# Medical patrol inspection robot

**Who needs it, and why**
- Hospital groups want entrances and corridors patrolled day and night, and visitors screened for fever.
- They run the robots themselves and pay for every repair.

**What it does**
- Drives itself indoors with a thermal and a video camera, up to 0.4 kg each, looking the same way from at least 1.15 m up.
- The cameras turn all round without unwinding, half a turn within 4 s, and tilt from 25° down to 75° up.
- Visitors can call staff; staff identify themselves by card.

**Targets**
- 0.9 m/s; 8 hours a charge at 125 W average, on the fleet's 25.6 V supply.
- 1:8 ramps with a sharp foot and crest, also on wet floors; 8 mm sills when dry.
- At most 750 mm wide and 100 kg; turns round in a 1.3 m corridor.
- Standing on the level, doesn't tip if pushed with 100 N at the head. 200 N does no damage.
- Stops if nose or tail touches somebody, and before stairs. Stop circuit to ISO 13849-1, level d.
- Once stopped, one person can push it away.
- Wiped daily with alcohol-free disinfectant. A cup spilled on the body runs off outside.

**Existing dock**
- Two sprung contacts, 77 and 99 mm above the floor, each 20 mm wide and 5 mm high, 40 mm proud of the dock. An infrared beacon marks it.
- The robot may arrive 40 mm off to either side.

**Repairs**
- One technician with hand tools changes the battery in 10 minutes, a drive wheel or camera in 30.

**Cost and maker**
- 120 a year, at a works cost of €14,000.
- The maker is a small machine builder with two fitters on this line and €40,000 for all tooling.

The designer's answer:

**A tall head on a short wheelbase**

The corridor settles the layout. With the driven axle near the tail, say 320 mm behind the middle, the nose alone would sweep a circle of over 1.6 m. I put two driven wheels in the middle and castors at both ends. The farthest point is then the nose bumper's corner, 561 mm from the centre, so the robot turns in 1.12 m.

Six wheels bring a ramp problem. The castors touch the floor 373 mm ahead of the axle and 378 mm behind it. At the foot of a 1:8 ramp the line between them passes 0.125 × 373 × 378/751 = 23.5 mm above the kink, and rigid drive wheels would hang in the air. So each sits on a milled aluminium arm, pivoted 260 mm ahead of the axle, with 27 mm of travel down and 26 mm up.

Free arms would spoil the stand. I reckon with 80 kg, or 785 N: 490 N on the drive wheels, the rest about evenly on front and rear castors. If each wheel has its own spring, only the castors resist a sideways push, and (147 × 0.113 + 147 × 0.222)/1.318 = 37 N at the head starts a lean. A 50 × 16 mm aluminium beam ties both arms, so the wheels rise and fall together. Their 534 mm track now counts too, and the limit becomes about 135 N.

The springs are soft, 3.7 N/mm, so a ramp changes a wheel's load by only about a quarter. Each gives 235 N, or 194 N at the wheel; arm and motor add about 50 N. At the ramp's foot a wheel still bears about 185 N. On a wet floor, with friction at 0.3, that is 111 N of grip for both. Reversing uphill unloads the wheels by about a third of the pull, which leaves 101 N. The climb asks about 85 N there, since one pair of castors is still on the level.

On the full slope the robot needs 97 N plus some 12 N of rolling drag, or 5.5 N m a wheel. At the 100 kg limit it would be 6.8 N m. I buy 200 mm hub servo motors rated at 7 N m, 18 N m peak, with encoder and spring brake inside. A geared motor beside each wheel would take the room where the arms swing. For the sills I take 75 mm castors: an 8 mm edge asks about 115 N of push at the front pair, where 50 mm castors would ask almost 160 N.

**Frame and mast**

The covers carry no structural load. A laser-cut, folded steel tray, 3.42 mm thick, holds wheels, castors and bumper rails. Four 25 × 2 mm tubes stand on it as a tower, and the mast bolts to the tower's top plate. The mast is fixed: a lift would add a drive and moving cables, and one height meets the brief. It is made of 80 × 3 mm aluminium box, stepped back to leave the lidar its view.

A 200 N push at the head puts 122 N m on the mast's foot, about 5 MPa. The tower's tubes see about 14 MPa, from sway and overturning together. The brass standoffs under the head, which make room for the pan drive, see about 19 MPa.

**Cameras that never unwind**

Endless pan rules out a cable loop, so power and Ethernet pass through a capsule slip ring and the hollow spindle above it. The two cameras sit in pods at the ends of one hollow tilt shaft, which keeps them parallel and carries their leads.

Both axes use the same drive: a NEMA 17 stepper and a 50:1 worm set, steel on bronze. A belt drive would be quicker, but the stop circuit cuts the steppers' power and the head would then need brakes. With a lead angle of 4.1° the worm holds by itself. Two 0.4 kg cameras at the lens rings, 85 mm from the axis, ask at most 0.67 N m; I rate the drive at 2 N m. Half a turn at 60°/s takes 3 s plus ramps. If somebody wrenches a pod, a tolerance ring slips at 4 N m before the teeth suffer.

Two 6006 bearings carry the head. With their centres 18.5 mm apart, the 200 N push loads them with about 850 and 1,050 N, little for this size.

**Covers on a small tooling budget**

Injection moulds for covers this large would use up the tooling money. I therefore draw most of the body as leaning flat walls with round corners, which can be laser-cut from 3 mm ABS and formed hot over simple bucks. The deck, with its raised hood, needs true thermoforming. Only the stepped covers round the lidar and the small alarm lenses are moulded, with draft and rounded inside corners. Formed covers scatter, so their M5 screws get 6.5 mm holes. The frame is laser-cut, bent and welded steel. The head is machined, because its bearing seats and gear centres need it.

**Energy, stopping and leads**

A 25.6 V, 50 Ah pack holds 1,280 Wh. The computers halt at 12% charge, which leaves 1,126 Wh, or 9 hours at 125 W.

The stop button, two rubber switch edges and four floor sensors open a safety relay. It drops two contactors in series, watches both for welding, and lets the wheel brakes fall. On a wet floor the brakes and drag give about 146 N on 80 kg, so from 1 m/s the robot would need just under 0.28 m to stop. The front sensors see the floor 430 mm ahead of the castors, which would leave only about 0.15 s to react. I therefore cap the speed at 0.9 m/s in the wheel driver: the robot then stops in 0.22 m and has 0.23 s. On slopes, which the inertial sensor finds, it is held to 0.5 m/s and stops within 0.23 m down 1:8. A spring-return key lifts the brakes for pushing by hand.

Leads run in two slotted ducts along the tray; those for the mast climb a rear post and the mast's lower box. The body has its own looms, which unplug at the power board behind the hatch.

**Building and mending**

The fitters build the welded frame up with wheels, boards and driver, hang the skirt, then lower the bonded body as one piece. Mast, pan unit, mast covers and head follow. For service, the battery slides out of the rear hatch after six hatch screws, two bolts and its plugs. A wheel drops out from below after two cap screws and one plug. A camera comes out of the front of its pod on its own sled.

**Against the brief**

- Camera height: met, 1,304 mm and 1,312 mm when level, about 1,270 mm at 25° down, and 1,170 mm with the mast lowered as below. Payload, pan and tilt: met by calculation; tilt runs from −30° to +90°. Fever screening: not shown; the thermal camera's error behind its window is to be worked out, and checked against a reference source.
- Calling and identification: met, by a call button with microphones on the column and a card reader under the mast's ledge.
- Speed: met on the level, 0.9 m/s as capped; the motors could do 0.99 m/s. Running time: met with a new pack, 9 hours on 25.6 V; below 1,000/1,126 = 89% of its capacity it falls short of 8 hours and must be replaced.
- Width: met, 665 mm over the tail bumper, 745 mm as widened below. Turning: met, 1.12 m, then 1.16 m. Mass: 80 kg is an estimate; to be weighed.
- Ramps: travel is met; wet grip at the foot has only about a fifth in hand and is to be tested. Sills: to be tested. The drive wheels need friction of about 0.43 to climb from rest.
- Tipping: met by calculation, about 135 N sideways and about 200 N lengthwise; backward at most 785 × 0.318/1.318 = 189 N after reversing, when the rear castors have swung forward. It does start to rock on its springs at about 80 N forward, the price of soft suspension.
- 200 N at the head: missed; a steady push tips the robot beyond about 135 N from the side and at about 200 N lengthwise, and a fall would do damage. With the robot held, the sections worked are lightly stressed; welds, standoff threads and the tray round the posts are to be tested. To stand, it needs 200 × 1.318 = 264 N m and sideways has about 180; wheels and castors set 40 mm farther out, stiffer springs and ballast in the tray, up to 100 kg, give 612 × 0.307 + 184 × (0.153 + 0.262) = 264 N m, with nothing in hand. So the mast must also come down 100 mm, which cuts the need to 244 N m; its packing, grip and braking are to be worked out anew, and the tipping tested.
- Touch: missed going forward. The edges stop it, but at full speed on a wet floor it travels another 0.22 m, far more than the 17 mm of rubber ahead of the rail absorbs. It must slow near people by its lidars, so the low one must become a safety-rated scanner wired to the relay, which costs far more; its room in the nose and its relay inputs are to be worked out, and the slowing tested. Backward I hold the robot to 0.05 m/s: it then brakes in 1 mm. Over the screw heads of the tail rail stand 14 mm of rubber; if half of that gives, 0.12 s is left for edge, relay and brakes; to be tested. The model that follows has neither that scanner, nor the side floor sensors named next, nor the changes against tipping; all of these, and the jacking stand, hold up its release. Stairs: missed beside an edge. Straight on, 0.23 s is left for sensor, relay and brakes to act; to be tested. But the sensors don't look sideways, so on a slanting approach or in a turn a wheel can reach an edge unseen. A floor sensor beside each tail castor, aimed out past the circle that the castors run in a turn on the spot, must cover both; its bracket, its window in the covers and two more relay inputs are to be worked out, and both cases tested. ISO 13849-1: to be assessed, the speed caps included: the stops at stairs and backward rest on them, and the wheel driver isn't safety-rated.
- Pushing by hand: met on the level, with the key held and the stop button released, about 12 N of rolling drag plus the motors' own. On a 1:8 ramp it stays open: that takes 109 N uphill, or 85 N to hold it back downhill, with one hand on the key; a handhold is to be worked out and tried.
- Wiping and spills: to be tested. A compressed foam gasket seals the mast's foot to the deck.
- Dock: met; the bars cover 57 mm each side where 50 mm is needed, and their 12 mm high faces stand at the contacts' 77 and 99 mm.
- Repair times: to be timed. To free a wheel the robot must rise about 140 mm, so a jacking stand for 100 kg, which clamps the tray, goes with each fleet; it is still to be built and tried.
- Cost: not costed, neither the €14,000 a robot nor the €40,000 of tooling; bucks, forming tools and moulds are to be quoted. Whether two fitters can build 120 a year is to be worked out from timed assembly. Formed sheet covers, one worm drive for both axes, and bought hub motors are meant to save cost.

design.py (build123d, millimetres) builds the pieces and their assembly, and ends with product, the parts list, where each made piece names the folder of its shop programs. Its other words: bodies: what moves as one, the first standing still; joins: how the copies of a body hold; joints: a tree, each at 0 in the pose drawn; stops: copies that meet at the end of a range; couples: gears, screws, belts and cables; rolls: how it runs on the floor; springs: their two ends; cables: drawn only; order: each copy with the way it comes from, and how far; show: about six seconds of the product at work; along: threaded on before the wire is fixed; yearly: how many are made in a year; spec: the ratings, loads, sizes and flows of such a product; drives: what moves each axis; tools: tool points with their payload. Part 1 of 5:

FILE: design.py
"""Medical patrol inspection robot: sprung differential drive, fixed sensor mast, twin-pod pan-tilt head.

The nose points to -y and the robot's left to +x; the origin lies on the floor between the drive wheels.
"""
import math
from functools import cache

from build123d import *


SIDES = (-1, 1)
UP = (Align.CENTER, Align.CENTER, Align.MIN)
DOWN = (Align.CENTER, Align.CENTER, Align.MAX)
CUT = Mode.SUBTRACT
FAR = 700

# ---- Body covers. A leaning wall is (distance from the middle, at this height, lean inward per mm of height).
WALL = 3
SEAM, GLUE = 0.3, 0.1
COVER_HOLE = 6.5  # for M5, wide enough for the scatter of formed covers on a welded frame
BODY_SIDE = (306, 165, 0.135)
BODY_FRONT = (484, 160, 0.355)
BODY_REAR = (250, 600, 0.35)
TAIL_REAR = (405, 0, 0)
NOSE_R, REAR_R = 95, 40
TAIL_LOW, TAIL_TOP, SHOULDER_Z, TOP_Z = 72, 203, 676, 700
SKIRT_SIDE, SKIRT_FRONT, SKIRT_R = (307, 0, 0), (486, 158, -0.18), 92
SKIRT_LOW, SKIRT_TOP, BUMPER_TOP, BUMPER_END, REAR_BUMPER_END = 64, 133, 158, -325, 290
BUMPER_H, BUMPER_T, BUMPER_FOOT, BUMPER_FOOT_T = 28, 22, 14, 2.5
RAIL_H, RAIL_T, RAIL_GAP, RAIL_LIP = 22, 1.9, 3, 2
RAIL_OUT = RAIL_GAP + RAIL_T
# The deck, the lamp band and the lidar slot share one slope; each is given by its height over the axle.
SLOPE = 0.5
DECK_W, LAMP_TOP, LAMP_TAIL, GRILLE_LOW, LAMP_LOW, SLOT_TOP, SLOT_LOW = 612, 568, 536, 531, 516, 465, 427
LAMP_END, LAMP_STEP, SLOT_BACK = -250, -348, -422
GRILLE_TOP_X, GRILLE_LOW_X, LAMP_LOW_X = 170, 144, 160
GRILLE_PITCH, GRILLE_SLOT, GRILLE_WEB, GRILLE_INNER, GRILLE_RELIEF = 9, 4, 15, (34, 39, 44, 54, 56), 2  # the side slots' inner ends, from the top row down
GRILLE_BORDER, GRILLE_BORDER_X, GRILLE_SLANT = (6, 44), 152, 0.5
PANEL = [(135, TAIL_TOP), (15, 480), (175, 588)]  # side opening: foot, knee and head of its front edge
LEDGE_L, LEDGE_SECTION = 210, [(0, 0), (13, 0), (13, 1), (0, WALL)]  # the bevel along its foot
ARCH_FOOT, ARCH_HEAD, ARCH_TOP, ARCH_R, ARCH_X = 112, 58, 208, 40, 323
HOOD_SIDE, HOOD_FRONT, HOOD_R, HOOD_BEVEL = (164, 684, 0.1), (352, 436, 0.49), 85, 16
BACK_FRONT, BACK_REAR = (-100, 684, 0.3), (153, 700, 0.6)
DECK_SKIRT = 28
DECK_SCREW, HEM_SCREW_Y = (215, -247), 142
BROW_W, BROW_H, BROW_Y, BROW_Z = 154, 50, -286, 623
DEPTH_UP, DEPTH_BACK, DEPTH_PITCH = 7, 24.5, 45  # depth camera: 2 M3 at 45
STOP_AT = (-167, 195)
RELEASE_AT = (-STOP_AT[0], STOP_AT[1])  # the brake release's key, on the other shoulder
SKIRT_LUG_AT, SKIRT_LUG_W, SKIRT_LUG_PAD = (284, 123), 20, (84, 25)  # at each foot of a wheel arch
ALARM_X, ALARM_Y, ALARM_L, ALARM_W, ALARM_H = 208, -54, 138, 46, 33
ALARM_WALL, ALARM_COVE = 2.2, 1.2  # the lens's wall and the radius of its inside corners
LED_L, LED_W, LED_PITCH = 100, 20, 90
BULKHEAD_Y, LAMP_X, LAMP_Z = -378, 188, 338
LOW_LIDAR_Y, LOW_LIDAR_D, LOW_LIDAR_Z = -436, 52, 140
SONAR_Z, SONAR_X, SIDE_SONAR_Y, SONAR_D, CORNER_SONAR_D = 266, 192, (-350, 0), 24, 18
SPEAKER_AT, SPEAKER_PITCH = (90, 428), 63
CHARGE_Z, CHARGE_SCREWS = 91, [(-81, 12), (81, 12)]
DOCK_EYE, DOCK_EYE_Z, SKIRT_HOLE_AT = (62, 8), 122, (122, 93)
BAR_L, BAR_W, BAR_T, BAR_PITCH, BAR_SCREWS, INSULATOR_T, INSULATOR_PITCH = 115, 12, 10, 22, 80, 3, 128

# ---- Frame
SHEET, PLATE, SLAB, THICK = 3.04, 4.76, 7.94, 9.53
THIN, BEND_R = 1.9, 4
TRAY_Z, TRAY_T, TRAY_X, TRAY_FRONT, TRAY_REAR = 100, 3.42, 300, -455, 388
TRAY_TOP = TRAY_Z + TRAY_T
NOSE_FLANGE_X, NOSE_WINDOW_X, NOSE_WINDOW_Z = 205, 100, 112
TUBE, TUBE_WALL, TUBE_R = 25, 2, 3
RAIL_X, RAIL_Y = 160, (-440, 380)
POST_X, POST_Y = 105, (-130, 110)
TOWER_TOP_W, TOWER_TOP_Z = 240, TOP_Z - WALL  # the deck lies on the tower
BEARER_Z, BEARER_T, SHELF_W, SHELF_L, SHELF_SCREW_PITCH = 474, 6, 330, 210, 160
GUARD_X, GUARD_Y, GUARD_L, GUARD_LOW = 297, (-205, 295), 136, 26
CASTORS = [(-113, -403), (113, -403), (-222, 348), (222, 348)]
CASTOR_D, CASTOR_W, CASTOR_TRAIL, CASTOR_PLATE, CASTOR_HOLES = 75, 25, 30, (77, 67, 2.5), (61.5, 51.5)
# The drop sensors look down at the floor 430 ahead of the front castors and 390 behind the rear ones. They read 510 on the level and 640 at the crest of a 1:8 ramp, and trip at 700.
# The wheel driver caps the speed at 0.9 m/s forward, from which the robot stops in 220 on a wet floor, and at 0.05 m/s in reverse.
# On a slope, which its inertial sensor finds, it is held to 0.5 m/s forward and stops in 230 down 1:8.
DROP_SENSORS, DROP_Z, DROP_DIP, DROP_BRACKET_W, DROP_WINDOW = [(225, -369), (122, 338)], 270, 32, 36, (30, 11)
BATTERY, BATTERY_FOOT, BATTERY_FOOT_T, BATTERY_TONGUE, TONGUE_Z = (172, 330, 214), 18, 3, (100, 12, 3), 14
SLIDE_Y, SLIDE_Z, SLIDE_L, SLIDE_RISE, SLIDE_SIDE, SLIDE_GAP, SLIDE_R = -165, 118, 545, 11, 25, 124, 2.5
DRIVER_Y, DIN_RAIL_XY, DIN_RAIL_L, DIN_RAIL_SCREWS = -240, (235, 211), 190, 176
HAND_HOLE, HAND_HOLE_Y, FLOOR_SCREWS = (126, 52), -328, (140, 66)  # under the wheel driver's plugs
POWER_BOARD, POWER_BOARD_Y, HEAD_BOARD, HEAD_BOARD_Z = (180, 110), 285, (76, 120), 1062
JUNCTION_BOARD, JUNCTION_XY, JUNCTION_SCREWS = (68, 28), (-19, 45), 60
BOARD_T, BOARD_EDGE, BOARD_GAP, BOARD_CORNER = 1.6, 5, 6, 2
# Where the plugs stand on each board.
POWER_PLUGS = {"battery": (-63, -36), "drive": (-63, -2), "release": (-81, -2), "brakes": (-79, -38), "motors": (-33, 0), "socket": (-22, -48), "bars": (8, -47), "key": (38, -47), "safety": (50, -47),
               "battery data": (84, -38), "control": (84, -16), "dock": (85, 3), "fans": (83, 37), "computers": (-68, 47), "mast": (-41, 47), "amplifier": (-20, 47), "hub": (-10, 47), "lidar": (0, 47),
               "router": (10, 47), "low lidar": (20, 47), "right body": (38, 47), "left body": (63, 47)}
HEAD_PLUGS = {"harness": (0, -52), "pan motor": (14, 46), "pan encoder": (-14, 46), "tilt motor": (-32, 22), "tilt encoder": (-32, 2), "pods": (-32, -16), "call": (33, -24), "audio": (33, -42), "microphones": (33, 32)}
JUNCTION_PLUGS, JUNCTION_ROW = {"motor": -19.5, "encoder": -7.5, "thermal": 5, "video": 18}, 6.5
LAMP_PLUG, FUSE_PEG = (-35, 0), (-59, -19)
# Bought units in flanged cases: length, width, height.
DRIVER, COMPUTER, ROUTER, AMPLIFIER, IMU, READER, LOW_LIDAR = (150, 97, 31), (128, 105, 52), (100, 70, 26), (80, 60, 24), (34, 36, 14), (70, 46, 8), (60, 60, 46)
CASE_FLANGE, CASE_FLANGE_T, PLUG_L = 9, 2, 45
RELAY, CONTACTOR, PRECHARGE, USB_HUB = (52.5, 90, 92), (45, 80, 78), (17.5, 80, 78), (120, 40, 20)
ROUTER_JACKS = [(side * 27, ROUTER[1] / 2, 20.5) for side in SIDES]  # RP-SMA
DUCT, DUCT_X, DUCT_T = (25, 480, 40), 132.5, 1.5
CORE_BUSH = (20, 15)  # hole and bore
MOTOR_SOCKET_D, MOTOR_SOCKET_L, MOTOR_PLUG_L, MOTOR_PLUG_GRIP = 17, 17, 45, 9  # M17 servo connector

WHEEL_X, WHEEL_D, WHEEL_W, AXLE_D, AXLE_FLATS = 267, 200, 50, 20, 16
AXLE_Z = WHEEL_D / 2
# The pivot lies low and far ahead, so that motor and brake change a wheel's load by only a third of its pull.
# A cross beam ties both arms: the wheels rise and fall together, and with their whole track hold the robot against a push from the side.
# They drop 27 and rise 26; the foot and the crest of a 1:8 ramp ask 23.5. The soft springs press each with 245 N on the level, 185 N at the foot and 300 N at the crest.
ARM_X, ARM_W, ARM_PLAY, ARM_TOP, ARM_DROOP, ARM_BUMP = 215, 36, 1.3, 124, 6, 5.7
PIVOT_Y, PIVOT_Z, PIN_D, BUSH_D, EAR_W, EAR_LOW = -260, 82, 12, 14, 40, 66
BEAM_W, BEAM_T, BEAM_BACK, BEAM_PITCH = 50, 16, 60, 30
SPRING_Y, SPRING_D, SPRING_WIRE, SPRING_COILS, SPRING_FITTED, SPRING_FREE = -45, 37, 3.2, 7.5, 62, 126
BUFFER_H, HORN_Y, HORN_GAP, HORN_LOW = 20, -320, 7.5, 64
BUMP_FOOT, DROOP_FOOT = (25, 21, 6, 18), (40, 33.6, 8, 23)  # the rubber stops: diameters at plate and tip, the stud's thread and length
ROOF_Z, ROOF_Y = ARM_TOP + SPRING_FITTED, (-210, -20)
CLAMP_PITCH, CLAMP_GAP, WELL_Y = 36, 0.3, 112
CHEEK_IN, RIB_Y, RIB_HOLE = ARM_W / 2 + ARM_PLAY, (-200, -70), (174, 156)

# ---- Mast
MAST_X, MAST_REAR, RING_FRONT, SHELF_FRONT, MAST_R, SHELF_R = 133, 148, 138, 191, 55, 85
NOTCH_LOW, PLINTH_Z, NOTCH_TOP, STEP_Z, RING_LOW, RING_TOP, CAP_TOP = 720, 733, 825, 851, 876, 974, 1002
NOTCH_BACK, NOTCH_WALL, NOTCH_BLEND = 56, 3, 4
NOTCH_COVE = NOTCH_WALL / 2  # radius of the notch covers' inside corners
NOTCH_LIP, NOTCH_LIP_TOP = WALL + SEAM, RING_LOW + 7  # their lip stands inside the camera band
DRAFT = 0.018  # 1 degree on the notch covers' deep walls
PLINTH_R, RISER_D = 56, 90
LIDAR_Y, LIDAR_D, LIDAR_H = -111, 103, 72
RING_CAMERA_Z, PANEL_THREAD = 925, 32
COLUMN_X, COLUMN_R, COLLAR_X, COLLAR_LOW, COLLAR_TOP = 79, 22, 84, 1183, 1227
CAP_HOLE, COLLAR_HOLE, COLLAR_PCD = 151, 93, 107
CALL_Z, MIC_Z, MIC_X, MIC_SIDE_Y = 1135, 1092, 48, 10
DOOR, DOOR_Z, DOOR_SCREWS = (92, 88), 1070, 112  # opening in the back of the column

CORE, CORE_WALL, SPINE_Y, UPPER_Z, CORE_FLANGE = 80, 3, 104.3, 829.5, 144
FOOT_W, FOOT_Y, FOOT_R, FOOT_SCREWS = 180, -9, 54, [(side * 66, y) for side in SIDES for y in (-125, 62, 110)]
FOOT_L = 2 * (SPINE_Y + CORE / 2 - FOOT_Y)
FOOT_LIP, DECK_LAP, GASKET_T, GASKET_FITTED = 10, 8.5, 3, 2  # the foot's lip presses a gasket onto the deck
UPPER_FRONT, READER_Y, READER_ROOT_Y, READER_ARM = -118, -162, -104, (8, 4)  # the card reader lies under the ledge, clear of metal
USB_HUB_Z, ANTENNA, ANTENNA_Y, ANTENNA_Z = 932, (20, 80, 1), (-55, 65), 930
NOTCH_SCREW_X, NOTCH_SCREW_Z = 31, (735, 805)  # where the covers lie on the spine
LIDAR_DOWELS, LIDAR_DOWEL_L, LIDAR_SCREW_L, LIDAR_LEAD, DOWEL_SEAT, GUSSET_H = 70, 35, 44.45, (0, 27), 3.97, 36

# ---- Pan and tilt drives
MODULE, TEETH, WORM_D, WORM_LEAD, BACKLASH = 1, 50, 14, 3.15, 0.08
HELIX = math.degrees(math.asin(MODULE / WORM_D))
WHEEL_PITCH_D = MODULE * TEETH / math.cos(math.radians(HELIX))
CENTRES = (WHEEL_PITCH_D + WORM_D) / 2
GEAR_FACE, GEAR_HUB, GEAR_HUB_D, SHAFT_D, SHAFT_FLAT, FLAT_L, SLIP_FIT = 10, 4, 34, 20, 0.6, 8, 0.03
CLUTCH_BORE, CLUTCH_D, CLUTCH_L, CLUTCH_FLANGE = 25, 27, 10, 8  # tolerance ring between a worm wheel and its hub
WHEEL_SHIM = (20.1, 28, 1)  # DIN 988; with the hub's flange it keeps a slipping wheel in mesh
CARRIER_DROP, CARRIER_BASE, CARRIER_SIDE, MOTOR_Z, WORM_BEARING_Z, WORM_SET_Z = 24, 5, 11, -30, 20, -18
CARRIER_HOLES, CARRIER_THREADS, CARRIER_DOWELS, CARRIER_DOWEL_SEAT = [(15.5, -16), (15.5, 14)], [(5, -12), (5, 10)], [(15.5, -8.5), (15.5, 6.5)], 2.97
CARRIER_DOWEL_HOLE = 3.03  # the dowels are tight in the carrier, and slide into these holes of pan plate and head housing
NEMA17, NEMA17_HOLES, NEMA17_PILOT, NEMA17_SHAFT, STEPPER_L = 42.3, 31, 22, 5, 34
ENCODER_D, ENCODER_L, ENCODER_GAP, READER_SCREWS = 41, 17, 0.5, (38, 28)
ENCODER_LIFT = 1  # from a reader's foot to its ring's back; the reader then faces the middle of the magnetic rim
READER_W, READER_PAD_DROP, READER_PAD_RAMP = 35, 30, 7  # the tilt reader's pad ends so far under the shaft, and runs out into the wall
PAN_FLANGE_D, PAN_FLANGE_T, PAN_PCD, PAN_PILOT, NECK_TOP = 116, 10, 100, 64, 43
PAN_Z = COLLAR_TOP - WALL - PAN_FLANGE_T
# One ring of each bearing is tight, and the other slides under a wave washer. Pan: N7 seats and a g6 journal. Tilt: k5 journals and G7 seats.
PRESS, JOURNAL, FLOAT = 0.02, 0.01, 0.02
GROUND_D, SHAFT_END_D = SHAFT_D + JOURNAL, SHAFT_D - SLIP_FIT
PAN_BEARING, PAN_BEARING_Z, PAN_SEAL = (30, 55, 13), (0.5, 19), (60, 80, 8)  # 6006
PAN_JOURNAL = PAN_BEARING[0] - FLOAT
STANDOFF_L, STANDOFF_PITCH = 60, 120
CORE_TOP = PAN_Z - SLAB - STANDOFF_L
SPINDLE_PCD, SPINDLE_PILOT, SPINDLE_BORE, SPINDLE_END = 40, 24, 13, -49
SLIP_RING_D, SLIP_RING_PCD, ROTOR_D, ROTOR_TOP, COUPLING_Z, COUPLING_L, COUPLING_GRIP = 22, 35, 8, 10, 3, 30, 0.5
TILT_BEARING, TILT_SEAL, WORM_BEARING = (20, 32, 7), (20, 30, 5), (5, 16, 5)  # 6804, 625
TILT_WASHER = (26.4, 31.6, 1.6)  # bore, outside and working height
CARTRIDGE_D, CARTRIDGE_BORE, CARTRIDGE_FLANGE, CARTRIDGE_FLANGE_T, CARTRIDGE_PCD = 40, 26.5, 57, 3, 49
TILT_BEARING_X, TILT_BORE, TILT_COLLAR_D, TILT_RANGE = 52, 12, 23.5, (-30, 90)
STOP_R, STOP_HEAD, LUG_ANGLE, OVERRUN = 38, 8.5, 25, 3  # M5 heads on pods and housing meet just beyond the range
HUB_D, HUB_L, HUB_PCD = 44, 12, 32

# ---- Head
TILT_Z, NECK_D = 1318, 92
NECK_MARK_Z, NECK_MARK_W, NECK_MARK_DEEP = 1248, 4, 1.1  # the notch that marks straight ahead
HEAD_X, HEAD_Y, HEAD_LOW, HEAD_TOP, HEAD_R = 65, 70, 1260, 1350, 12
POD_X, POD_W, POD_H, POD_R, POD_WALL, POD_DROP = 111, 78, 86, 15, 3, 6
POD_FRONT, POD_REAR, POD_CAP = -85, 66, 12
HEAD_SIDE, HEAD_WALL, HEAD_FLOOR, HEAD_ROOM_R, LID_SCREWS = 8, 3.5, 4.5, 8.5, (122, 90)
CAP_SPIGOT, CAP_FLOOR, SLED_Z, CAMERA_SCREWS = 10, 3, -30, (-55, -30)
SLED_W, SLED_R, SLED_FEET_Y = 40, 2, (-42, -12)
BEZEL_PLAY, BEZEL_SCREW_PITCH, BEZEL_SCREW_BACK, RING_DEEP = 0.1, 36, 5.5, 5
THERMAL_RING, VIDEO_RING, VIDEO_Z, PROBE_Z, IR_LAMP_AT = (48, 37), (54, 47), -8, 33, (17, 26)
SHIELD_T, SHIELD_GAP, SHIELD_Y, SHIELD_SCREWS = 1.21, 3, (-88, 86), (28, 90)


def reach(wall, z, inset=0):
    """How far a leaning wall stands from the middle at a height, or a wall parallel to it further in."""
    at, level, lean = wall
    return at - lean * (z - level) - inset * math.hypot(1, lean)


def sloped(level, y):
    """The (y, z) point of a plane that is parallel to the deck."""
    return y, level + SLOPE * y


def front_z(level, inset=0):
    """The height at which such a plane meets the nose."""
    return (level - SLOPE * reach(BODY_FRONT, 0, inset)) / (1 - SLOPE * BODY_FRONT[2])


def on_front(wall, x, z, inset=0):
    """The plane of a front wall at a point, looking out."""
    return Plane((x, -reach(wall, z, inset), z), (1, 0, 0), (0, -1, wall[2]))


def on_rear(wall, x, z, inset=0):
    return Plane((x, reach(wall, z, inset), z), (-1, 0, 0), (0, 1, wall[2]))


def on_side(wall, side, y, z, inset=0):
    return Plane((side * reach(wall, z, inset), y, z), (0, side, 0), (side, 0, wall[2]))


def on_deck(x, y, depth=0):
    return Plane((x, *sloped(DECK_W, y)), (1, 0, 0), (0, -SLOPE, 1)).offset(-depth)


def prism(plane, points, start=-FAR, end=FAR, radius=0):
    """A polygon on a plane, drawn out along the plane's normal."""
    with BuildPart() as solid:
        with BuildSketch(plane.offset(start)) as outline:
            Polygon(*points, align=None)
            if radius:
                fillet(outline.vertices(), radius)
        extrude(amount=end - start, dir=plane.z_dir)
    return solid.part


def block(x, y, z):
    """A box from three (low, high) pairs."""
    x, y, z = sorted(x), sorted(y), sorted(z)
    return Solid.make_box(x[1] - x[0], y[1] - y[0], z[1] - z[0], Plane((x[0], y[0], z[0])))


def above(level):
    """All that lies over a plane parallel to the deck."""
    return prism(Plane.YZ, [sloped(level, -FAR), sloped(level, FAR), (FAR, 2 * FAR), (-FAR, 2 * FAR)])


def between(low, high):
    return prism(Plane.YZ, [sloped(low, -FAR), sloped(low, FAR), sloped(high, FAR), sloped(high, -FAR)])


@cache
def tub(low, high, side, front, rear, front_r, rear_r, inset=0):
    """A solid between four leaning walls, with round corners."""
    with BuildPart() as solid:
        add(prism(Plane.YZ, [(-reach(front, low, inset), low), (reach(rear, low, inset), low), (reach(rear, high, inset), high), (-reach(front, high, inset), high)]))
        add(prism(Plane.XZ, [(-reach(side, low, inset), low), (reach(side, low, inset), low), (reach(side, high, inset), high), (-reach(side, high, inset), high)]), mode=Mode.INTERSECT)
        for radius, end in ((front_r, slice(0, 2)), (rear_r, slice(-2, None))):
            if radius:
                corners = solid.edges().filter_by(lambda e: e.bounding_box().size.Z > (high - low) / 2).sort_by(Axis.Y)
                fillet(corners[end], radius - inset)
    return solid.part


def hull(inset=0, low=40, high=740):
    return tub(low, high, BODY_SIDE, BODY_FRONT, BODY_REAR, NOSE_R, REAR_R, inset)


def tail_hull(inset=0, low=40, high=TAIL_TOP):
    return tub(low, high, BODY_SIDE, BODY_FRONT, TAIL_REAR, NOSE_R, REAR_R, inset)


def skirt_hull(inset=0, low=SKIRT_LOW, high=ARCH_TOP + 10):
    return tub(low, high, SKIRT_SIDE, SKIRT_FRONT, TAIL_REAR, SKIRT_R, 0, inset)


def upright(half, front, rear, radius, low, high, inset=0):
    return tub(low, high, (half, 0, 0), (front, 0, 0), (rear, 0, 0), radius, radius, inset)


def walls(solid):
    return [f for f in solid.faces() if abs(f.normal_at().Z) < 0.99]


def draped(faces, openings, thickness):
    """Sheet that lies behind the faces, with its openings cut square to the sheet."""
    pieces = [part for face in faces for part in Compound([face]).cut(*openings).faces()]
    return Solid.thicken(Shell(pieces), -thickness)


def rounded_line(plane, points, radius):
    with BuildLine(plane) as line:
        FilletPolyline(*points, radius=radius)
    return line.wire()


def folded(plane, points, thickness, radius, width=2 * FAR):
    """Bent sheet, even about the plane. One of its faces follows the points; the sheet lies to their left, or to the right if the thickness is negative."""
    def beside(k):
        ways = [(Vector(b) - Vector(a)).normalized() for a, b in zip(points[max(k - 1, 0):k + 1], points[max(k - 1, 0) + 1:k + 2])]
        left = sum((Vector(-way.Y, way.X) for way in ways), Vector()).normalized()
        return Vector(points[k]) + left * (thickness / left.dot(Vector(-ways[0].Y, ways[0].X)))

    near, far = [Vector(point) for point in points], [beside(k) for k in range(len(points))]
    with BuildPart() as sheet:
        with BuildSketch(plane) as section:
            Polygon(*near, *reversed(far), align=None)
            for k in range(1, len(points) - 1):
                inward = math.copysign(1, (near[k] - near[k - 1]).cross(near[k + 1] - near[k]).Z) * thickness > 0
                for corner, r in ((near[k], radius + abs(thickness) * inward), (far[k], radius + abs(thickness) * (not inward))):
                    fillet(section.vertices().sort_by_distance(corner)[0], r)
        extrude(amount=width / 2, both=True)
    return sheet.part


CLEARANCE = {3: 3.4, 4: 4.5, 5: 5.5, 6: 6.6, 8: 9}
CORNERS = (45, 135, 225, 315)
PITCH = {3: 0.5, 4: 0.7, 5: 0.8, 6: 1, 8: 1.25}


def tapped(plane, d, deep):
    """A blind thread under a plane, with the tap drill's hole and point beyond it."""
    core, floor = (d - PITCH[d]) / 2, deep + 2 * PITCH[d]
    with BuildPart() as hole:
        with BuildSketch(Plane.XZ):
            Polygon((0, 0), (d / 2, 0), (d / 2, -deep), (core, -deep), (core, -floor), (0, -floor - 0.6 * core), align=None)
        revolve(axis=Axis.Z)
    return hole.part.moved(plane if isinstance(plane, Location) else plane.location)


def turned(outline):
    """A round body from (diameter, z) corners; a third number breaks that corner by a chamfer."""
    with BuildPart() as body:
        with BuildSketch(Plane.XZ) as section:
            Polygon(*[(corner[0] / 2, corner[1]) for corner in outline], align=None)
            for d, z, size in (corner for corner in outline if len(corner) > 2):
                chamfer(section.vertices().sort_by_distance((d / 2, z))[0], size)
        revolve(axis=Axis.Z)
    return body.part


def spot(origin, normal, x=None):
    """A place whose z axis looks along the normal."""
    return Plane(origin=origin, x_dir=x, z_dir=normal).location


def grid(place, across, along):
    """Four places on a rectangle about a place; two if one side is 0."""
    return [place * Pos(x, y, 0) for x in sorted({-across / 2, across / 2}) for y in sorted({-along / 2, along / 2})]


def circle(place, diameter, angles):
    return [place * Rot(0, 0, angle) * Pos(diameter / 2, 0, 0) for angle in angles]


def lifted(places, z, over=False):
    """The same places, moved along their own z axes and, if asked, turned over."""
    return [(place.location if isinstance(place, Plane) else place) * Pos(0, 0, z) * Rot(180 * over, 0, 0) for place in places]


def countersunk(d, depth=None):
    """Hole radius, seat radius, depth and seat angle for an ISO 10642 screw."""
    return CLEARANCE[d] / 2, 1.12 * d, depth, 90


def rear_seam(gap=SEAM):
    return block((-gap / 2, gap / 2), (0, FAR), (0, 2 * FAR))


# ================================================================ Body covers
def arch(inset=0):
    """The wheel arch in side view, open below."""
    flare = (ARCH_FOOT - ARCH_HEAD) / (ARCH_TOP - SKIRT_LOW)
    low, top = -2 * ARCH_R, ARCH_TOP - inset
    foot, head = (reach((ARCH_FOOT, SKIRT_LOW, flare), z, inset) for z in (low, top))
    return prism(Plane.YZ, [(-foot, low), (foot, low), (head, top), (-head, top)], radius=ARCH_R - inset)


def lamp_window(margin=0):
    """The band that holds both headlamps and the grille."""
    top, tail, low = LAMP_TOP + margin, LAMP_TAIL - margin, LAMP_LOW - margin
    end, step = LAMP_END + margin, LAMP_STEP + margin
    return prism(Plane.YZ, [sloped(low, -FAR), sloped(low, step), sloped(tail, step + 4), sloped(tail, end), sloped(top, end), sloped(top, -FAR)])


def side_opening(margin=0):
    (foot, knee, head), flare = PANEL, margin * 1.3
    with BuildPart() as opening:
        with BuildSketch(Plane.YZ) as outline:
            Polygon((foot[0] - flare, foot[1]), (FAR, foot[1]), (FAR, head[1] + margin), (head[0] - margin / 3, head[1] + margin), (knee[0] - flare, knee[1] + margin / 3), align=None)
            fillet(outline.vertices().sort_by(Axis.X)[0], 40)
        extrude(amount=FAR, both=True)
    return opening.part


def twin_sonar_plane(side):
    return on_front(BODY_FRONT, side * SONAR_X, SONAR_Z)


def twin_sonar_hole(side):
    with BuildPart() as hole:
        with BuildSketch(twin_sonar_plane(side)):
            SlotCenterToCenter(SONAR_D, SONAR_D + 1)
        extrude(amount=12, both=True)
    return hole.part


def side_sonar_planes():
    return [on_side(BODY_SIDE, side, y, SONAR_Z) for side in SIDES for y in SIDE_SONAR_Y]


def corner_sonar_planes():
    """On the round rear corners of the black cover, looking out and a little back."""
    ways = [(2 * on_side(BODY_SIDE, side, 0, 0).z_dir + on_rear(BODY_REAR, 0, 0).z_dir).normalized() for side in SIDES]
    z = SONAR_Z - ways[0].Z * (REAR_R - WALL)
    return [Plane(Vector(side * reach(BODY_SIDE, z, REAR_R), reach(BODY_REAR, z, REAR_R), z) + way * (REAR_R - WALL), z_dir=way) for side, way in zip(SIDES, ways)]


@cache
def make_body_shell():
    """White ABS, cut flat and formed hot round a buck; the ends meet at the middle of the tail."""
    low, high = front_z(LAMP_LOW), front_z(GRILLE_LOW)
    chin = prism(Plane.XZ, [(-LAMP_LOW_X, low - 1), (LAMP_LOW_X, low - 1), (GRILLE_LOW_X, high), (-GRILLE_LOW_X, high)])
    hem = [(-FAR, 0), (-FAR, BUMPER_TOP + 1.6), (BUMPER_END, BUMPER_TOP + 1.6), (BUMPER_END, SKIRT_TOP + SEAM), (0, SKIRT_TOP + SEAM), (0, TAIL_LOW), (FAR, TAIL_LOW), (FAR, 0)]
    slot = [sloped(SLOT_LOW, -FAR), sloped(SLOT_LOW, SLOT_BACK), sloped(SLOT_TOP, SLOT_BACK + 16), sloped(SLOT_TOP, -FAR)]
    openings = [above(DECK_W - 1), block((-FAR, FAR), (-FAR, FAR), (SHOULDER_Z, 2 * FAR)), prism(Plane.YZ, hem), arch(-1) & block((-FAR, FAR), (-FAR, FAR), (0, ARCH_TOP - 27)), side_opening(),
                lamp_window().cut(chin), prism(Plane.YZ, slot), rear_seam(1), *[twin_sonar_hole(side) for side in SIDES]]
    with BuildPart() as shell:
        add(draped(walls(hull(low=TAIL_TOP).fuse(tail_hull())), openings, WALL))
        with Locations(*side_sonar_planes()):
            Hole(SONAR_D / 2 + SEAM, WALL + 1)
        with Locations(*tail_rail_screws(), TAIL_LEAD, *hem_screws()):
            Hole(COVER_HOLE / 2, WALL + RAIL_OUT + 1)
    return shell.part


def tail_rail_screws():
    return [on_rear(TAIL_REAR, x, BUMPER_TOP - BUMPER_H / 2, -RAIL_OUT) for x in (-210, -60, 60, 210)]


def nose_rail_screws():
    z = BUMPER_TOP - BUMPER_H / 2
    return [on_front(SKIRT_FRONT, x, z, -RAIL_OUT) for x in (-190, -65, 65, 190)] + [on_side(SKIRT_SIDE, side, BUMPER_END - 30, z, -RAIL_OUT) for side in SIDES]


NOSE_LEAD, TAIL_LEAD = (on(wall, x, BUMPER_TOP - BUMPER_H / 2, -RAIL_OUT) for on, wall, x in ((on_front, SKIRT_FRONT, 90), (on_rear, TAIL_REAR, 185)))  # for the bumpers' leads


def hem_screws():
    return [on_side(BODY_SIDE, side, HEM_SCREW_Y, TAIL_LOW + 11) for side in SIDES]


def skirt_screws():
    return [on_front(SKIRT_FRONT, side * 113, 121) for side in SIDES]


def speaker_plane(side):
    return on_side(BODY_SIDE, side, *SPEAKER_AT, 2 * WALL)


HATCH_W, HATCH_H, HATCH_Z, HATCH_SCREWS = 340, 350, 384, (368, 155)
FAN_X, FAN_UP, FAN_PITCH = 70, 115, 71.5
SWITCH_AT, SOCKET_AT = (-222, 262), (222, 262)


def on_back(x, z, inset=WALL):
    return on_rear(BODY_REAR, x, z, inset)


HATCH_AT = on_back(0, HATCH_Z).location


def hatch_screws(place):
    return [place * Pos(side * HATCH_SCREWS[0] / 2, row * HATCH_SCREWS[1], 0) for side in SIDES for row in (-1, 0, 1)]


def drop_bracket_places():
    """The front pair, then the rear pair."""
    return [Pos(side * x, y, TRAY_TOP) * Rot(0, 0, 180 * (y > 0)) for x, y in DROP_SENSORS for side in SIDES]


DROP_SEAT = Pos(0, 0, DROP_Z - TRAY_TOP) * Rot(DROP_DIP - 90, 0, 0)  # on a bracket; the sensor looks down its z axis


def drop_sensor_places():
    return [place * DROP_SEAT for place in drop_bracket_places()]


def beam_windows(wall, sensors):
    """Where the beams of drop sensors pass the middle of a wall, on the wall's face; x runs up the wall."""
    crossings = [wall.offset(-WALL / 2).intersect(Axis(sensor)) + wall.z_dir * WALL / 2 for sensor in sensors]
    return [Plane(point, wall.y_dir, wall.z_dir) for point in crossings]


@cache
def make_rear_cover():
    """Black ABS behind the white shell: both side panels and the back, with speaker outlets and the opening for the hatch."""
    outside = block((-FAR, FAR), (-FAR, FAR), (0, 2 * FAR)).cut(side_opening(14))
    with BuildPart() as cover:
        add(draped(walls(hull(WALL)), [outside, *[Solid.make_cylinder(CORNER_SONAR_D / 2 + 1.1, 12, plane.offset(-6)) for plane in corner_sonar_planes()]], WALL))
        for side in SIDES:
            with BuildSketch(speaker_plane(side).offset(WALL)):
                for k in range(-4, 5):
                    with Locations((0, 11 * k)):
                        SlotOverall(2 * math.sqrt(52 ** 2 - (11 * k) ** 2) * (0.55 if abs(k) == 3 else 0.8), 5)
                with GridLocations(SPEAKER_PITCH, SPEAKER_PITCH, 2, 2):
                    Circle(1.7)
            extrude(amount=-WALL, mode=CUT)
        with BuildSketch(Plane(HATCH_AT)):
            RectangleRounded(HATCH_W, HATCH_H, 15)
            with Locations(*hatch_screws(Location())):
                Circle(2.25)
        extrude(amount=-WALL, mode=CUT)
        with Locations(on_back(*SWITCH_AT)):
            Hole(22.3 / 2, WALL + 1)
        with Locations(on_back(*SOCKET_AT)):
            Hole(20.2 / 2, WALL + 1)
    return cover.part


def make_hatch():
    """It carries both fans; the rear drop sensors look through it."""
    with BuildPart() as hatch:
        with BuildSketch():
            RectangleRounded(HATCH_W + 52, HATCH_H + 20, 18)
            with Locations(*hatch_screws(Location())):
                Circle(2.25, mode=CUT)
            for k in range(-3, 4):
                with Locations(*[(side * FAN_X, FAN_UP + 9 * k) for side in SIDES]):
                    SlotOverall(2 * math.sqrt(38 ** 2 - (9 * k) ** 2), 5, mode=CUT)
            with Locations(*[(side * FAN_X, FAN_UP) for side in SIDES]):
                with GridLocations(FAN_PITCH, FAN_PITCH, 2, 2):
                    Circle(2.9, mode=CUT)
        extrude(amount=WALL)
        with BuildSketch(*beam_windows(Plane.XY.offset(WALL), [HATCH_AT.inverse() * sensor for sensor in drop_sensor_places()[2:]])):
            SlotOverall(*DROP_WINDOW)
        extrude(amount=-WALL, mode=CUT)
    return hatch.part


def section_at(solid, z):
    """The plan of a solid at a height, on the XY plane."""
    return (solid & block((-FAR, FAR), (-FAR, FAR), (z, z + 1))).faces().sort_by(Axis.Z)[0].moved(Pos(0, 0, -z))


def make_sill():
    """The ledge on top of the tail."""
    seat = TAIL_TOP
    with BuildPart() as sill:
        with BuildSketch(Plane.XY.offset(seat)):
            add(section_at(tail_hull(high=seat + 9), seat))
            add(section_at(hull(WALL - SEAM), seat), mode=CUT)
            with Locations((0, FAR / 2 + reach(BODY_REAR, seat) - REAR_R)):
                Rectangle(2 * FAR, FAR, mode=Mode.INTERSECT)
        extrude(amount=WALL)
    return sill.part


def ledge_places():
    """On the side panels, at the foot of their openings."""
    return [on_side(BODY_SIDE, side, PANEL[0][0] + 1 + LEDGE_L / 2, TAIL_TOP).location * Pos(0, GLUE, -WALL) for side in SIDES]


def make_ledge():
    """The white bevel that leads from the shell's edge up to a side panel."""
    with BuildPart() as ledge:
        with BuildSketch(Plane.YZ):
            Polygon(*LEDGE_SECTION, align=None)
        extrude(amount=LEDGE_L / 2, both=True)
    return ledge.part


def make_shoulder():
    """The white shelf behind the hood. Its flange backs the seam of the shell; its front edge is bonded to the deck, to bear a blow on the stop button."""
    top, rear = SHOULDER_Z - 1, lambda z: reach(BODY_REAR, z, WALL)
    with BuildPart() as shoulder:
        add(folded(Plane.YZ, [(reach(BACK_REAR, top - WALL) + GLUE, top), (rear(top), top), (rear(top - 45), top - 45)], -WALL, WALL))
        with BuildSketch(Plane.XY.offset(top)):
            add(section_at(hull(WALL + 0.1), top) & Face.make_rect(2 * FAR, 2 * (rear(top) - 8)))
            Rectangle(2 * (reach(BODY_SIDE, top) - REAR_R - 5), 2 * FAR)
        extrude(amount=-60, mode=Mode.INTERSECT)
        with Locations((*STOP_AT, top), (*RELEASE_AT, top)):
            Hole(22.3 / 2)
    return shoulder.part


@cache
def deck_body(inset=0):
    """Deck, hood and the raised back of the hood. With an inset: the forming tool."""
    top, edge, bevel, blend = TOP_Z - inset, 2 * WALL - inset, HOOD_BEVEL - 0.45 * inset, 3 * WALL - inset
    with BuildPart() as slope:
        add(tub(330, 740, BODY_SIDE, BODY_FRONT, (135, 0, 0), NOSE_R, 0, WALL + inset))
        split(bisect_by=on_deck(0, 0, inset), keep=Keep.BOTTOM)
        fillet(slope.faces().sort_by(Axis(on_deck(0, 0).location))[-1].edges().sort_by(Axis.Y)[:-1], edge)
    with BuildPart() as hood:
        add(tub(400, top, HOOD_SIDE, HOOD_FRONT, (140, 0, 0), HOOD_R, 0, inset))
        chamfer(hood.faces().sort_by(Axis.Z)[-1].edges().sort_by(Axis.Y)[:-1], bevel)
        fillet(hood.edges(Select.LAST).filter_by(lambda e: e.bounding_box().size.Z < 2 and e.center().Y < 130), blend)
    with BuildPart() as back:
        add(tub(600, top, (reach(BODY_SIDE, 0, WALL), 0, BODY_SIDE[2]), BACK_FRONT, BACK_REAR, 0, 0, inset))
        chamfer(back.faces().sort_by(Axis.Z)[-1].edges().sort_by(Axis.Y)[0], bevel)
        fillet(back.edges(Select.LAST).filter_by(Axis.X), blend)
        fillet(back.edges().filter_by(lambda e: e.center().Z > 601 and (abs(e.center().X) > 1 or e.center().Y > 145)), edge)
    with BuildPart() as deck:
        add([slope.part, hood.part, back.part])
    return deck.part


def alarm_planes():
    """Red halves uphill, blue halves downhill."""
    return [on_deck(side * ALARM_X, ALARM_Y).location * Rot(0, 0, turn) * Pos(0, SEAM, 0) for turn in (0, 180) for side in SIDES]


def deck_screws():
    return [on_deck(side * DECK_SCREW[0], DECK_SCREW[1]) for side in SIDES]


def deck_holes():
    """(place, diameter) of the holes that are drilled in the deck."""
    alarms = [(place * Pos(x, y, 0), d) for place in alarm_planes() for x, y, d in ((0, ALARM_L / 2 - LED_PITCH / 2, 3.4), (0, ALARM_L / 2 + LED_PITCH / 2, 3.4), (0, 10, 7))]
    # under the brow: the depth camera's lead, and a way for the key to its two screws
    behind = on_front(HOOD_FRONT, 0, BROW_Z).intersect(Axis(brow_plane().location * Pos(0, DEPTH_UP, 0))).Z
    brow = [(58, BROW_Z + 18), *[(side * DEPTH_PITCH / 2, behind) for side in SIDES]]
    return [*[(plane.location, COVER_HOLE) for plane in deck_screws()], *alarms, *[(on_front(HOOD_FRONT, x, z).location, 12) for x, z in brow]]


def foot_outline(inset=0):
    """The plan of the mast's foot."""
    with BuildSketch() as outline:
        with Locations((0, FOOT_Y)):
            RectangleRounded(FOOT_W - 2 * inset, FOOT_L - 2 * inset, FOOT_R - inset)
    return outline.sketch


@cache
def make_deck():
    with BuildPart() as deck:
        add(deck_body())
        add(deck_body(WALL), mode=CUT)
        add(above(DECK_W - DECK_SKIRT), mode=Mode.INTERSECT)
        with BuildSketch(Plane.XY.offset(TOP_Z)):  # the mast's foot stands in this opening and laps over its edge
            add(foot_outline(DECK_LAP))
        extrude(amount=-WALL, mode=CUT)
        for place, d in deck_holes():
            with Locations(place):
                Hole(d / 2, WALL + 1)
    return deck.part


def charge_plane(out=0):
    return on_front(SKIRT_FRONT, 0, CHARGE_Z, -out)


def dock_plane():
    return on_front(SKIRT_FRONT, 0, DOCK_EYE_Z)


@cache
def make_skirt():
    top = [(-FAR, FAR), (-FAR, BUMPER_TOP), (BUMPER_END - SEAM, BUMPER_TOP), (BUMPER_END - SEAM, SKIRT_TOP), (0, SKIRT_TOP), (0, 0), (FAR, 0), (FAR, FAR)]
    vents = [block((side * 214, side * 250), (-FAR, -400), (79, 89)) for side in SIDES]
    with BuildPart() as skirt:
        add(draped(walls(skirt_hull()), [prism(Plane.YZ, top).cut(arch()), arch(18), *vents], WALL))
        with Locations(*nose_rail_screws(), NOSE_LEAD):
            Hole(COVER_HOLE / 2, WALL + RAIL_OUT + 1)
        with Locations(*skirt_screws(), *[on_front(SKIRT_FRONT, side * SKIRT_HOLE_AT[0], SKIRT_HOLE_AT[1]) for side in SIDES]):
            Hole(2.6, WALL + 1)
        with BuildSketch(dock_plane()):
            RectangleRounded(*DOCK_EYE, 2)
        extrude(amount=-WALL, mode=CUT)
        with BuildSketch(charge_plane()):
            RectangleRounded(140, 34, 5)
            with Locations(*CHARGE_SCREWS):
                Circle(2.25)
        extrude(amount=-WALL, mode=CUT)
    return skirt.part


def skirt_lug_places():
    """Under the tray, with x outward."""
    return [Pos(side * SKIRT_LUG_AT[0], way * SKIRT_LUG_AT[1], TRAY_Z) * Rot(0, 0, 180 * (side < 0)) for side in SIDES for way in SIDES]


def make_skirt_lug():
    """It is screwed under the tray, and its pad is bonded inside the skirt while the seam is held true."""
    out, neck, (length, height) = SKIRT_SIDE[0] - WALL - GLUE - SKIRT_LUG_AT[0], SHEET + BEND_R + 1, SKIRT_LUG_PAD
    with BuildPart() as lug:
        add(folded(Plane.XZ, [(-SKIRT_LUG_W / 2, 0), (out, 0), (out, -neck - 1)], -SHEET, BEND_R, SKIRT_LUG_W))
        with BuildSketch(Plane.YZ.offset(out)):
            with Locations((0, -neck - height / 2)):
                RectangleRounded(length, height, 4)
        extrude(amount=-SHEET)
        Hole(2.75, SHEET)
    return lug.part


def arch_body(inset=0):
    """The bulge of the wheel cover, standing on z = 0 with the floor at y = 0."""
    start, high = -8, ARCH_X - SKIRT_SIDE[0] - inset
    with BuildPart() as bulge:
        with BuildSketch(Plane.XY.offset(start)):
            add(Plane.YZ.offset(FAR).to_local_coords(arch(inset + 0.07 * start).faces().sort_by(Axis.X)[-1]))
        extrude(amount=high - start, taper=4)
        chamfer(bulge.faces().sort_by(Axis.Z)[-1].edges(), 8 - 0.55 * inset)
        fillet(bulge.edges(Select.LAST).filter_by(lambda e: e.bounding_box().size.Z < 1 and e.center().Z > 0), 9 - inset)
    return bulge.part


def make_wheel_cover():
    outer, inner = arch_body(), arch_body(WALL)
    with BuildPart() as cover:
        add(outer)
        add(inner, mode=CUT)
        add(block((-FAR, FAR), (SKIRT_LOW, FAR), (0, FAR)), mode=Mode.INTERSECT)
    return cover.part


def bumper_band(body, end, inset, height):
    """The faces of a strip at bumper height, round the nose (end < 0) or the tail."""
    middle = BUMPER_TOP - BUMPER_H / 2
    strip = block((-FAR, FAR), (end, math.copysign(FAR, end)), (middle - height / 2, middle + height / 2))
    return walls(body(inset)), [block((-FAR, FAR), (-FAR, FAR), (0, FAR)).cut(strip)]


def bumper_strip(body, end, out, height, thickness, holes):
    with BuildPart() as strip:
        add(draped(*bumper_band(body, end, -out, height), thickness))
        with Locations(*holes):
            Hole(2.75, RAIL_OUT + 1)
    return strip.part


def make_nose_rail():
    return bumper_strip(skirt_hull, BUMPER_END - 12, RAIL_OUT, RAIL_H, RAIL_T, [*nose_rail_screws(), NOSE_LEAD])


def make_tail_rail():
    return bumper_strip(tail_hull, REAR_BUMPER_END + 12, RAIL_OUT, RAIL_H, RAIL_T, [*tail_rail_screws(), TAIL_LEAD])


BACKING_H = RAIL_H - 2 * RAIL_LIP - 1  # it fills the gap behind a rail, between the bumper's lips


def make_nose_backing():
    return bumper_strip(skirt_hull, BUMPER_END - 12, RAIL_GAP, BACKING_H, RAIL_GAP, [*nose_rail_screws(), NOSE_LEAD])


def make_tail_backing():
    return bumper_strip(tail_hull, REAR_BUMPER_END + 12, RAIL_GAP, BACKING_H, RAIL_GAP, [*tail_rail_screws(), TAIL_LEAD])


def switch_edge(body, half, out, radius, end, screws):
    """A rubber safety edge. Its two lips clip behind the rail, and peel off to bare the screws; out is negative at the nose."""
    low, way = BUMPER_TOP - BUMPER_H, math.copysign(1, out)
    band = lambda inset, high: body(inset) & block((-FAR, FAR), (-FAR, FAR), (low + (BUMPER_H - high) / 2, low + (BUMPER_H + high) / 2))

    def plan(proud, short):
        with BuildSketch() as outline:
            with Locations((0, (out + end) / 2 + way * (proud + short) / 2)):
                Rectangle(2 * (half + proud), abs(out - end) + proud - short)
            fillet(outline.vertices().group_by(Axis.Y)[-1 if way > 0 else 0], radius + proud)
            fillet(outline.vertices().group_by(Axis.Y)[0 if way > 0 else -1], proud - 8)
        return outline.sketch

    with BuildPart() as edge:
        with BuildSketch(Plane.XY.offset(low)):
            add(plan(BUMPER_T, 0))
        extrude(amount=BUMPER_H)
        fillet(edge.edges().filter_by(Plane.XY), 11)
        with BuildSketch(Plane.XY.offset(low - BUMPER_FOOT_T)):  # the flat foot under the bead
            add(plan(BUMPER_FOOT, 3))
        extrude(amount=BUMPER_FOOT_T + 3)
        add([band(-SEAM, BUMPER_H + 8), band(-RAIL_GAP, RAIL_H - 2 * RAIL_LIP), band(-RAIL_OUT, RAIL_H + 0.8).cut(band(GLUE - RAIL_GAP, BUMPER_H))], mode=CUT)
        with Locations(*screws):
            Cylinder(5.5, 7, mode=CUT)
    return edge.part


def make_nose_bumper():
    return switch_edge(skirt_hull, SKIRT_SIDE[0], -SKIRT_FRONT[0] + 2, SKIRT_R, BUMPER_END + 8, nose_rail_screws())


def make_tail_bumper():
    return switch_edge(tail_hull, reach(BODY_SIDE, SKIRT_TOP), TAIL_REAR[0], REAR_R, REAR_BUMPER_END, tail_rail_screws())


def grille_edge(z):
    """Where grille and lamp meet, at a height."""
    low, top = front_z(GRILLE_LOW), front_z(LAMP_TOP)
    return GRILLE_LOW_X + (GRILLE_TOP_X - GRILLE_LOW_X) * (z - low) / (top - low)


def grille_plane():
    return on_front(BODY_FRONT, 0, (front_z(GRILLE_LOW) + front_z(LAMP_TOP)) / 2).offset(-2 * WALL)


def grille_rows():
    """The height of each row of slots, and where its side slots begin."""
    return [((2 - row) * GRILLE_PITCH, inner) for row, inner in enumerate(GRILLE_INNER)]

def make_grille():
    middle, high = (front_z(GRILLE_LOW) + front_z(LAMP_TOP)) / 2, 32
    top, low = (grille_edge(middle + way * high * 0.94) - 1.2 for way in (1, -1))
    with BuildPart() as grille:
        with BuildSketch():
            Polygon((-low, -high), (low, -high), (top, high), (-top, high), align=None)
            for y, inner in grille_rows():
                outer = GRILLE_BORDER_X - GRILLE_BORDER[0] + GRILLE_SLANT * y
                with Locations(*[(side * (inner + outer) / 2, y) for side in SIDES]):
                    SlotOverall(outer - inner, GRILLE_SLOT, mode=CUT)
                if y >= 0:
                    with Locations((0, y)):
                        SlotOverall(2 * (inner - GRILLE_WEB), GRILLE_SLOT, mode=CUT)
        extrude(amount=WALL)
    return grille.part


def grille_rib_places():
    return [grille_plane().location * Pos(side * (inner - GRILLE_WEB / 2), y, WALL) for y, inner in grille_rows()[:3] for side in SIDES]


def grille_border_places():
    """The right one lies on its other face."""
    return [grille_plane().location * Pos(side * GRILLE_BORDER_X, 0, WALL + GRILLE_RELIEF * (side < 0)) * Rot(0, 180 * (side < 0), 0) for side in SIDES]


def make_grille_rib():
    """It stands on a web, in line with the slots."""
    with BuildPart() as rib:
        with BuildSketch():
            RectangleRounded(GRILLE_WEB - 2, GRILLE_SLOT, 1)
        extrude(amount=GRILLE_RELIEF)
    return rib.part


def make_grille_border():
    """The raised edge between the grille and a headlamp."""
    half, high = (size / 2 for size in GRILLE_BORDER)
    with BuildPart() as border:
        with BuildSketch():
            Polygon(*[(x + GRILLE_SLANT * y, y) for x, y in ((-half, -high), (half, -high), (half, high), (-half, high))], align=None)
        extrude(amount=GRILLE_RELIEF)
    return border.part


FLUTES, CROSS_FLUTES, FLUTE_W, FLUTE_DEEP = range(LAMP_LOW + 3, LAMP_TOP - 2, 5), range(182, 255, 8), 0.6, 0.3


def lens_blank(side):
    """Clear sheet behind the lamp window, from the grille round the corner."""
    edge = [(side * grille_edge(z), z) for z in (BUMPER_TOP, SHOULDER_Z)]
    band = between(LAMP_LOW - 7, LAMP_TOP + 7) & prism(Plane.XZ, [*edge, (side * FAR, SHOULDER_Z), (side * FAR, BUMPER_TOP)]) & block((-FAR, FAR), (-FAR, LAMP_END + 20), (0, FAR))
    return draped(walls(hull(WALL + GLUE)), [block((-FAR, FAR), (-FAR, FAR), (0, 2 * FAR)).cut(band)], WALL)


def lamp_lens(side):
    with BuildPart() as lens:
        add(lens_blank(side))
        add([between(level - FLUTE_W / 2, level + FLUTE_W / 2).cut(hull(WALL + GLUE + FLUTE_DEEP)) for level in FLUTES], mode=CUT)
        add([block((side * x - FLUTE_W / 2, side * x + FLUTE_W / 2), (-FAR, 0), (BUMPER_TOP, SHOULDER_Z)).cut(hull(WALL + GLUE + FLUTE_DEEP)) for x in CROSS_FLUTES], mode=CUT)
    return lens.part


def make_right_lamp_lens():
    return lamp_lens(-1)


def make_left_lamp_lens():
    return lamp_lens(1)


def lamp_planes():
    return [Plane((side * LAMP_X, BULKHEAD_Y, LAMP_Z), (side, 0, 0), (0, -1, 0)).location for side in SIDES]


@cache
def make_bulkhead():
    """Floor and back of the lidar slot; above it, it carries the headlamp boards."""
    lip, knee = front_z(SLOT_LOW, WALL), 298
    line = [(-reach(BODY_FRONT, BUMPER_TOP + 6, WALL), BUMPER_TOP + 6), (-reach(BODY_FRONT, lip, WALL), lip), sloped(SLOT_LOW, SLOT_BACK), (BULKHEAD_Y, knee), (BULKHEAD_Y, LAMP_Z + 22)]
    sides = [block((side * 190, side * FAR), (-FAR, 0), (0, FAR)) for side in SIDES]
    openings = [*[room.cut(hull(WALL + 0.6, high=knee - 25) & block((-FAR, FAR), (line[1][0] + 6, 0), (0, FAR)), hull(2 * WALL + 2)) for room in sides],
                Solid.make_cylinder(LOW_LIDAR_D / 2 + 2.5, FAR, Plane((0, LOW_LIDAR_Y, 0))), block((-125, 125), (-FAR, 0), (knee + 12, LAMP_Z + 10))]
    with BuildPart() as bulkhead:
        add(draped([Face.extrude(edge, (2 * FAR, 0, 0)) for edge in rounded_line(Plane.YZ.offset(-FAR), line, 2 * WALL).edges()], openings, WALL))
        for place in lamp_planes():
            with Locations(place * Pos(-LED_PITCH / 2, 0, 0), place * Pos(LED_PITCH / 2, 0, 0)):
                Hole(1.7, WALL + 1)
        leaning = Plane((0, *bulkhead_at(0.55)), (1, 0, 0), (0, -(knee - line[2][1]), BULKHEAD_Y - SLOT_BACK))
        with Locations(*grid(leaning.location, 2 * SONAR_X, 0)):
            Hole(8, WALL + 1)  # for the sonar leads
        with BuildSketch(*beam_windows(leaning, drop_sensor_places()[:2])):  # hidden behind the slot's upper lip
            SlotOverall(*DROP_WINDOW)
        extrude(amount=-WALL, mode=CUT)
    return bulkhead.part


def bulkhead_at(share):
    """A (y, z) point on the leaning back of the lidar slot."""
    y, z = sloped(SLOT_LOW, SLOT_BACK)
    return y + (BULKHEAD_Y - y) * share, z + (298 - z) * share


def brow_plane():
    return Plane((0, BROW_Y, BROW_Z), (1, 0, 0), (0, -1, -0.18))


def brow_outline(inset, rise=0, spread=0):
    low, high, half = inset - BROW_H / 2, BROW_H / 2 + rise - inset, BROW_W / 2 + spread - inset
    with BuildSketch() as outline:
        Polygon((-half, low), (half, low), (half - 5, high), (5 - half, high), align=None)
        fillet(outline.vertices().group_by(Axis.Y)[-1], 15 - inset)
        fillet(outline.vertices().group_by(Axis.Y)[0], 8 - inset)
    return outline.sketch


def make_brow():
    """Hood of the depth camera; its back lies on the sloping front of the deck's hood."""
    def body(inset, start):
        with BuildPart() as solid:
            with BuildSketch(Plane.XY.offset(-start)):
                add(brow_outline(inset))
            with BuildSketch(Plane.XY.offset(-62)):
                add(brow_outline(inset, 14, 4))
            loft()
        return solid.part

    outer, room = body(0, 0), body(2.5, 4)
    with BuildPart() as brow:
        add(outer)
        add(room, mode=CUT)
        with Locations((0, DEPTH_UP, -DEPTH_BACK)):  # seat of the camera
            Box(BROW_W - 6, 9, 3, align=DOWN)
            with GridLocations(DEPTH_PITCH, 0, 2, 1):
                Hole(1.7)
        for inset, depth in ((3, 2), (5.5, 5)):
            with BuildSketch():
                add(brow_outline(inset))
            extrude(amount=-depth, mode=CUT)
        split(bisect_by=Plane(brow_plane().location.inverse() * on_front(HOOD_FRONT, 0, BROW_Z).location), keep=Keep.TOP)
    return brow.part


def make_brow_window():
    with BuildPart() as window:
        extrude(brow_outline(3.2), amount=2)
    return window.part


def alarm_body(inset=0, front_r=3):
    return tub(-1, ALARM_H - inset, (ALARM_W / 2, 0, 0.2), (0, 0, 0.02), (ALARM_L, 0, 0.35), front_r, 9, inset)


def make_alarm_lens():
    with BuildPart() as room:
        add(alarm_body(ALARM_WALL, 4))
        fillet(room.faces().sort_by(Axis.Z)[-1].edges(), ALARM_COVE)
    with BuildPart() as lens:
        add(alarm_body())
        chamfer(lens.faces().sort_by(Axis.Z)[-1].edges(), 1.5)
        add(room.part, mode=CUT)
        split(bisect_by=Plane.XY, keep=Keep.TOP)
        for y in range(10, ALARM_L - 16, 9):
            add(prism(Plane.YZ, [(y - 1.6, ALARM_H), (y + 1.6, ALARM_H), (y + 0.6, ALARM_H + 0.8), (y - 0.6, ALARM_H + 0.8)], -13, 13))
    return lens.part


def make_charge_plate():
    with BuildPart() as plate:
        with BuildSketch() as outline:
            Polygon((-96, 26), (-96, -4), (-72, -30), (72, -30), (96, -4), (96, 26), align=None)
            fillet(outline.vertices(), 2)
            RectangleRounded(104, 34, 4, mode=CUT)
            with Locations(*CHARGE_SCREWS):
                Circle(2.25, mode=CUT)
            with GridLocations(INSULATOR_PITCH, 0, 2, 1):
                Circle(1.5, mode=CUT)  # M3
        extrude(amount=SHEET)
    return plate.part


def make_insulator():
    with BuildPart() as insulator:
        with BuildSketch():
            RectangleRounded(140, 42, 3)
            with GridLocations(INSULATOR_PITCH, 0, 2, 1):
                Circle(1.7, mode=CUT)
            with GridLocations(BAR_SCREWS, BAR_PITCH, 2, 2):
                Circle(2.25, mode=CUT)
        extrude(amount=INSULATOR_T)
    return insulator.part


def make_contact_bar():
    with BuildPart() as bar:
        Box(BAR_L, BAR_W, BAR_T, align=UP)
        add([tapped(Plane((side * BAR_SCREWS / 2, 0, 0), z_dir=(0, 0, -1)), 4, 6.5) for side in SIDES], mode=CUT)
    return bar.part


# ================================================================ Mast covers
def tapered_plan(front, rear, half, front_r, rear_r, draft=DRAFT):
    """The plan of the left half of a cover, which narrows toward +x, the way that its mould opens."""
    start = -4
    with BuildSketch() as plan:
        Polygon((start, draft * start - front), (half, draft * half - front), (half, rear - draft * half), (start, rear - draft * start), align=None)
        fillet(plan.vertices().group_by(Axis.X)[-1].sort_by(Axis.Y)[0], front_r)
        fillet(plan.vertices().group_by(Axis.X)[-1].sort_by(Axis.Y)[-1], rear_r)
    return plan.sketch


def drafted(front, low, high, inset, half=MAST_X, rear=MAST_REAR, front_r=MAST_R, rear_r=MAST_R, blended=()):
    """One storey of the left notch cover. blended: which of its foot (0) and top (-1) have a round edge."""
    with BuildPart() as storey:
        with BuildSketch(Plane.XY.offset(low - 5)):
            add(tapered_plan(*[size - inset for size in (front, rear, half, front_r, rear_r)]))
        extrude(amount=high - low + 10)
        add(prism(Plane.XZ, [(x, z + way * (inset + DRAFT * x)) for z, way, ends in ((low, 1, (-5, half + 5)), (high, -1, (half + 5, -5))) for x in ends]), mode=Mode.INTERSECT)
        for end in blended:
            fillet(storey.faces().sort_by(Axis.Z)[end].edges().filter_by(lambda e: e.center().X > 0), max(NOTCH_BLEND - inset, NOTCH_COVE))
    return storey.part


def inside_corners(solid):
    """The sharp edges at which a solid is hollow."""
    def hollow(edge):
        middle = edge.position_at(0.5)
        first, second = (faces[edge][k].normal_at(middle) for k in (0, -1))
        return first.get_angle(second) > 5 and solid.is_inside(middle + (first - second).normalized() * 0.1)

    faces = {}
    for face in solid.faces():
        for edge in face.edges():
            faces.setdefault(edge, []).append(face)
    return solid.edges().filter_by(hollow)


def ring_cove(inset):
    """The round corner between the ledge and the storey under the camera band; it runs out in the cover's side."""
    toe = NOTCH_COVE + inset + 0.3
    with BuildPart() as cove:
        add(drafted(RING_FRONT, STEP_Z - 15, RING_LOW, inset))
        add(drafted(RING_FRONT + toe, STEP_Z - 15, STEP_Z, inset, MAST_X + toe, MAST_REAR + toe, MAST_R + toe, MAST_R + toe))
        fillet(inside_corners(cove.solid()), NOTCH_COVE + inset)
        add(block((-FAR, MAST_X - inset), (-FAR, 0), (0, 2 * FAR)), mode=Mode.INTERSECT)
    return cove.part
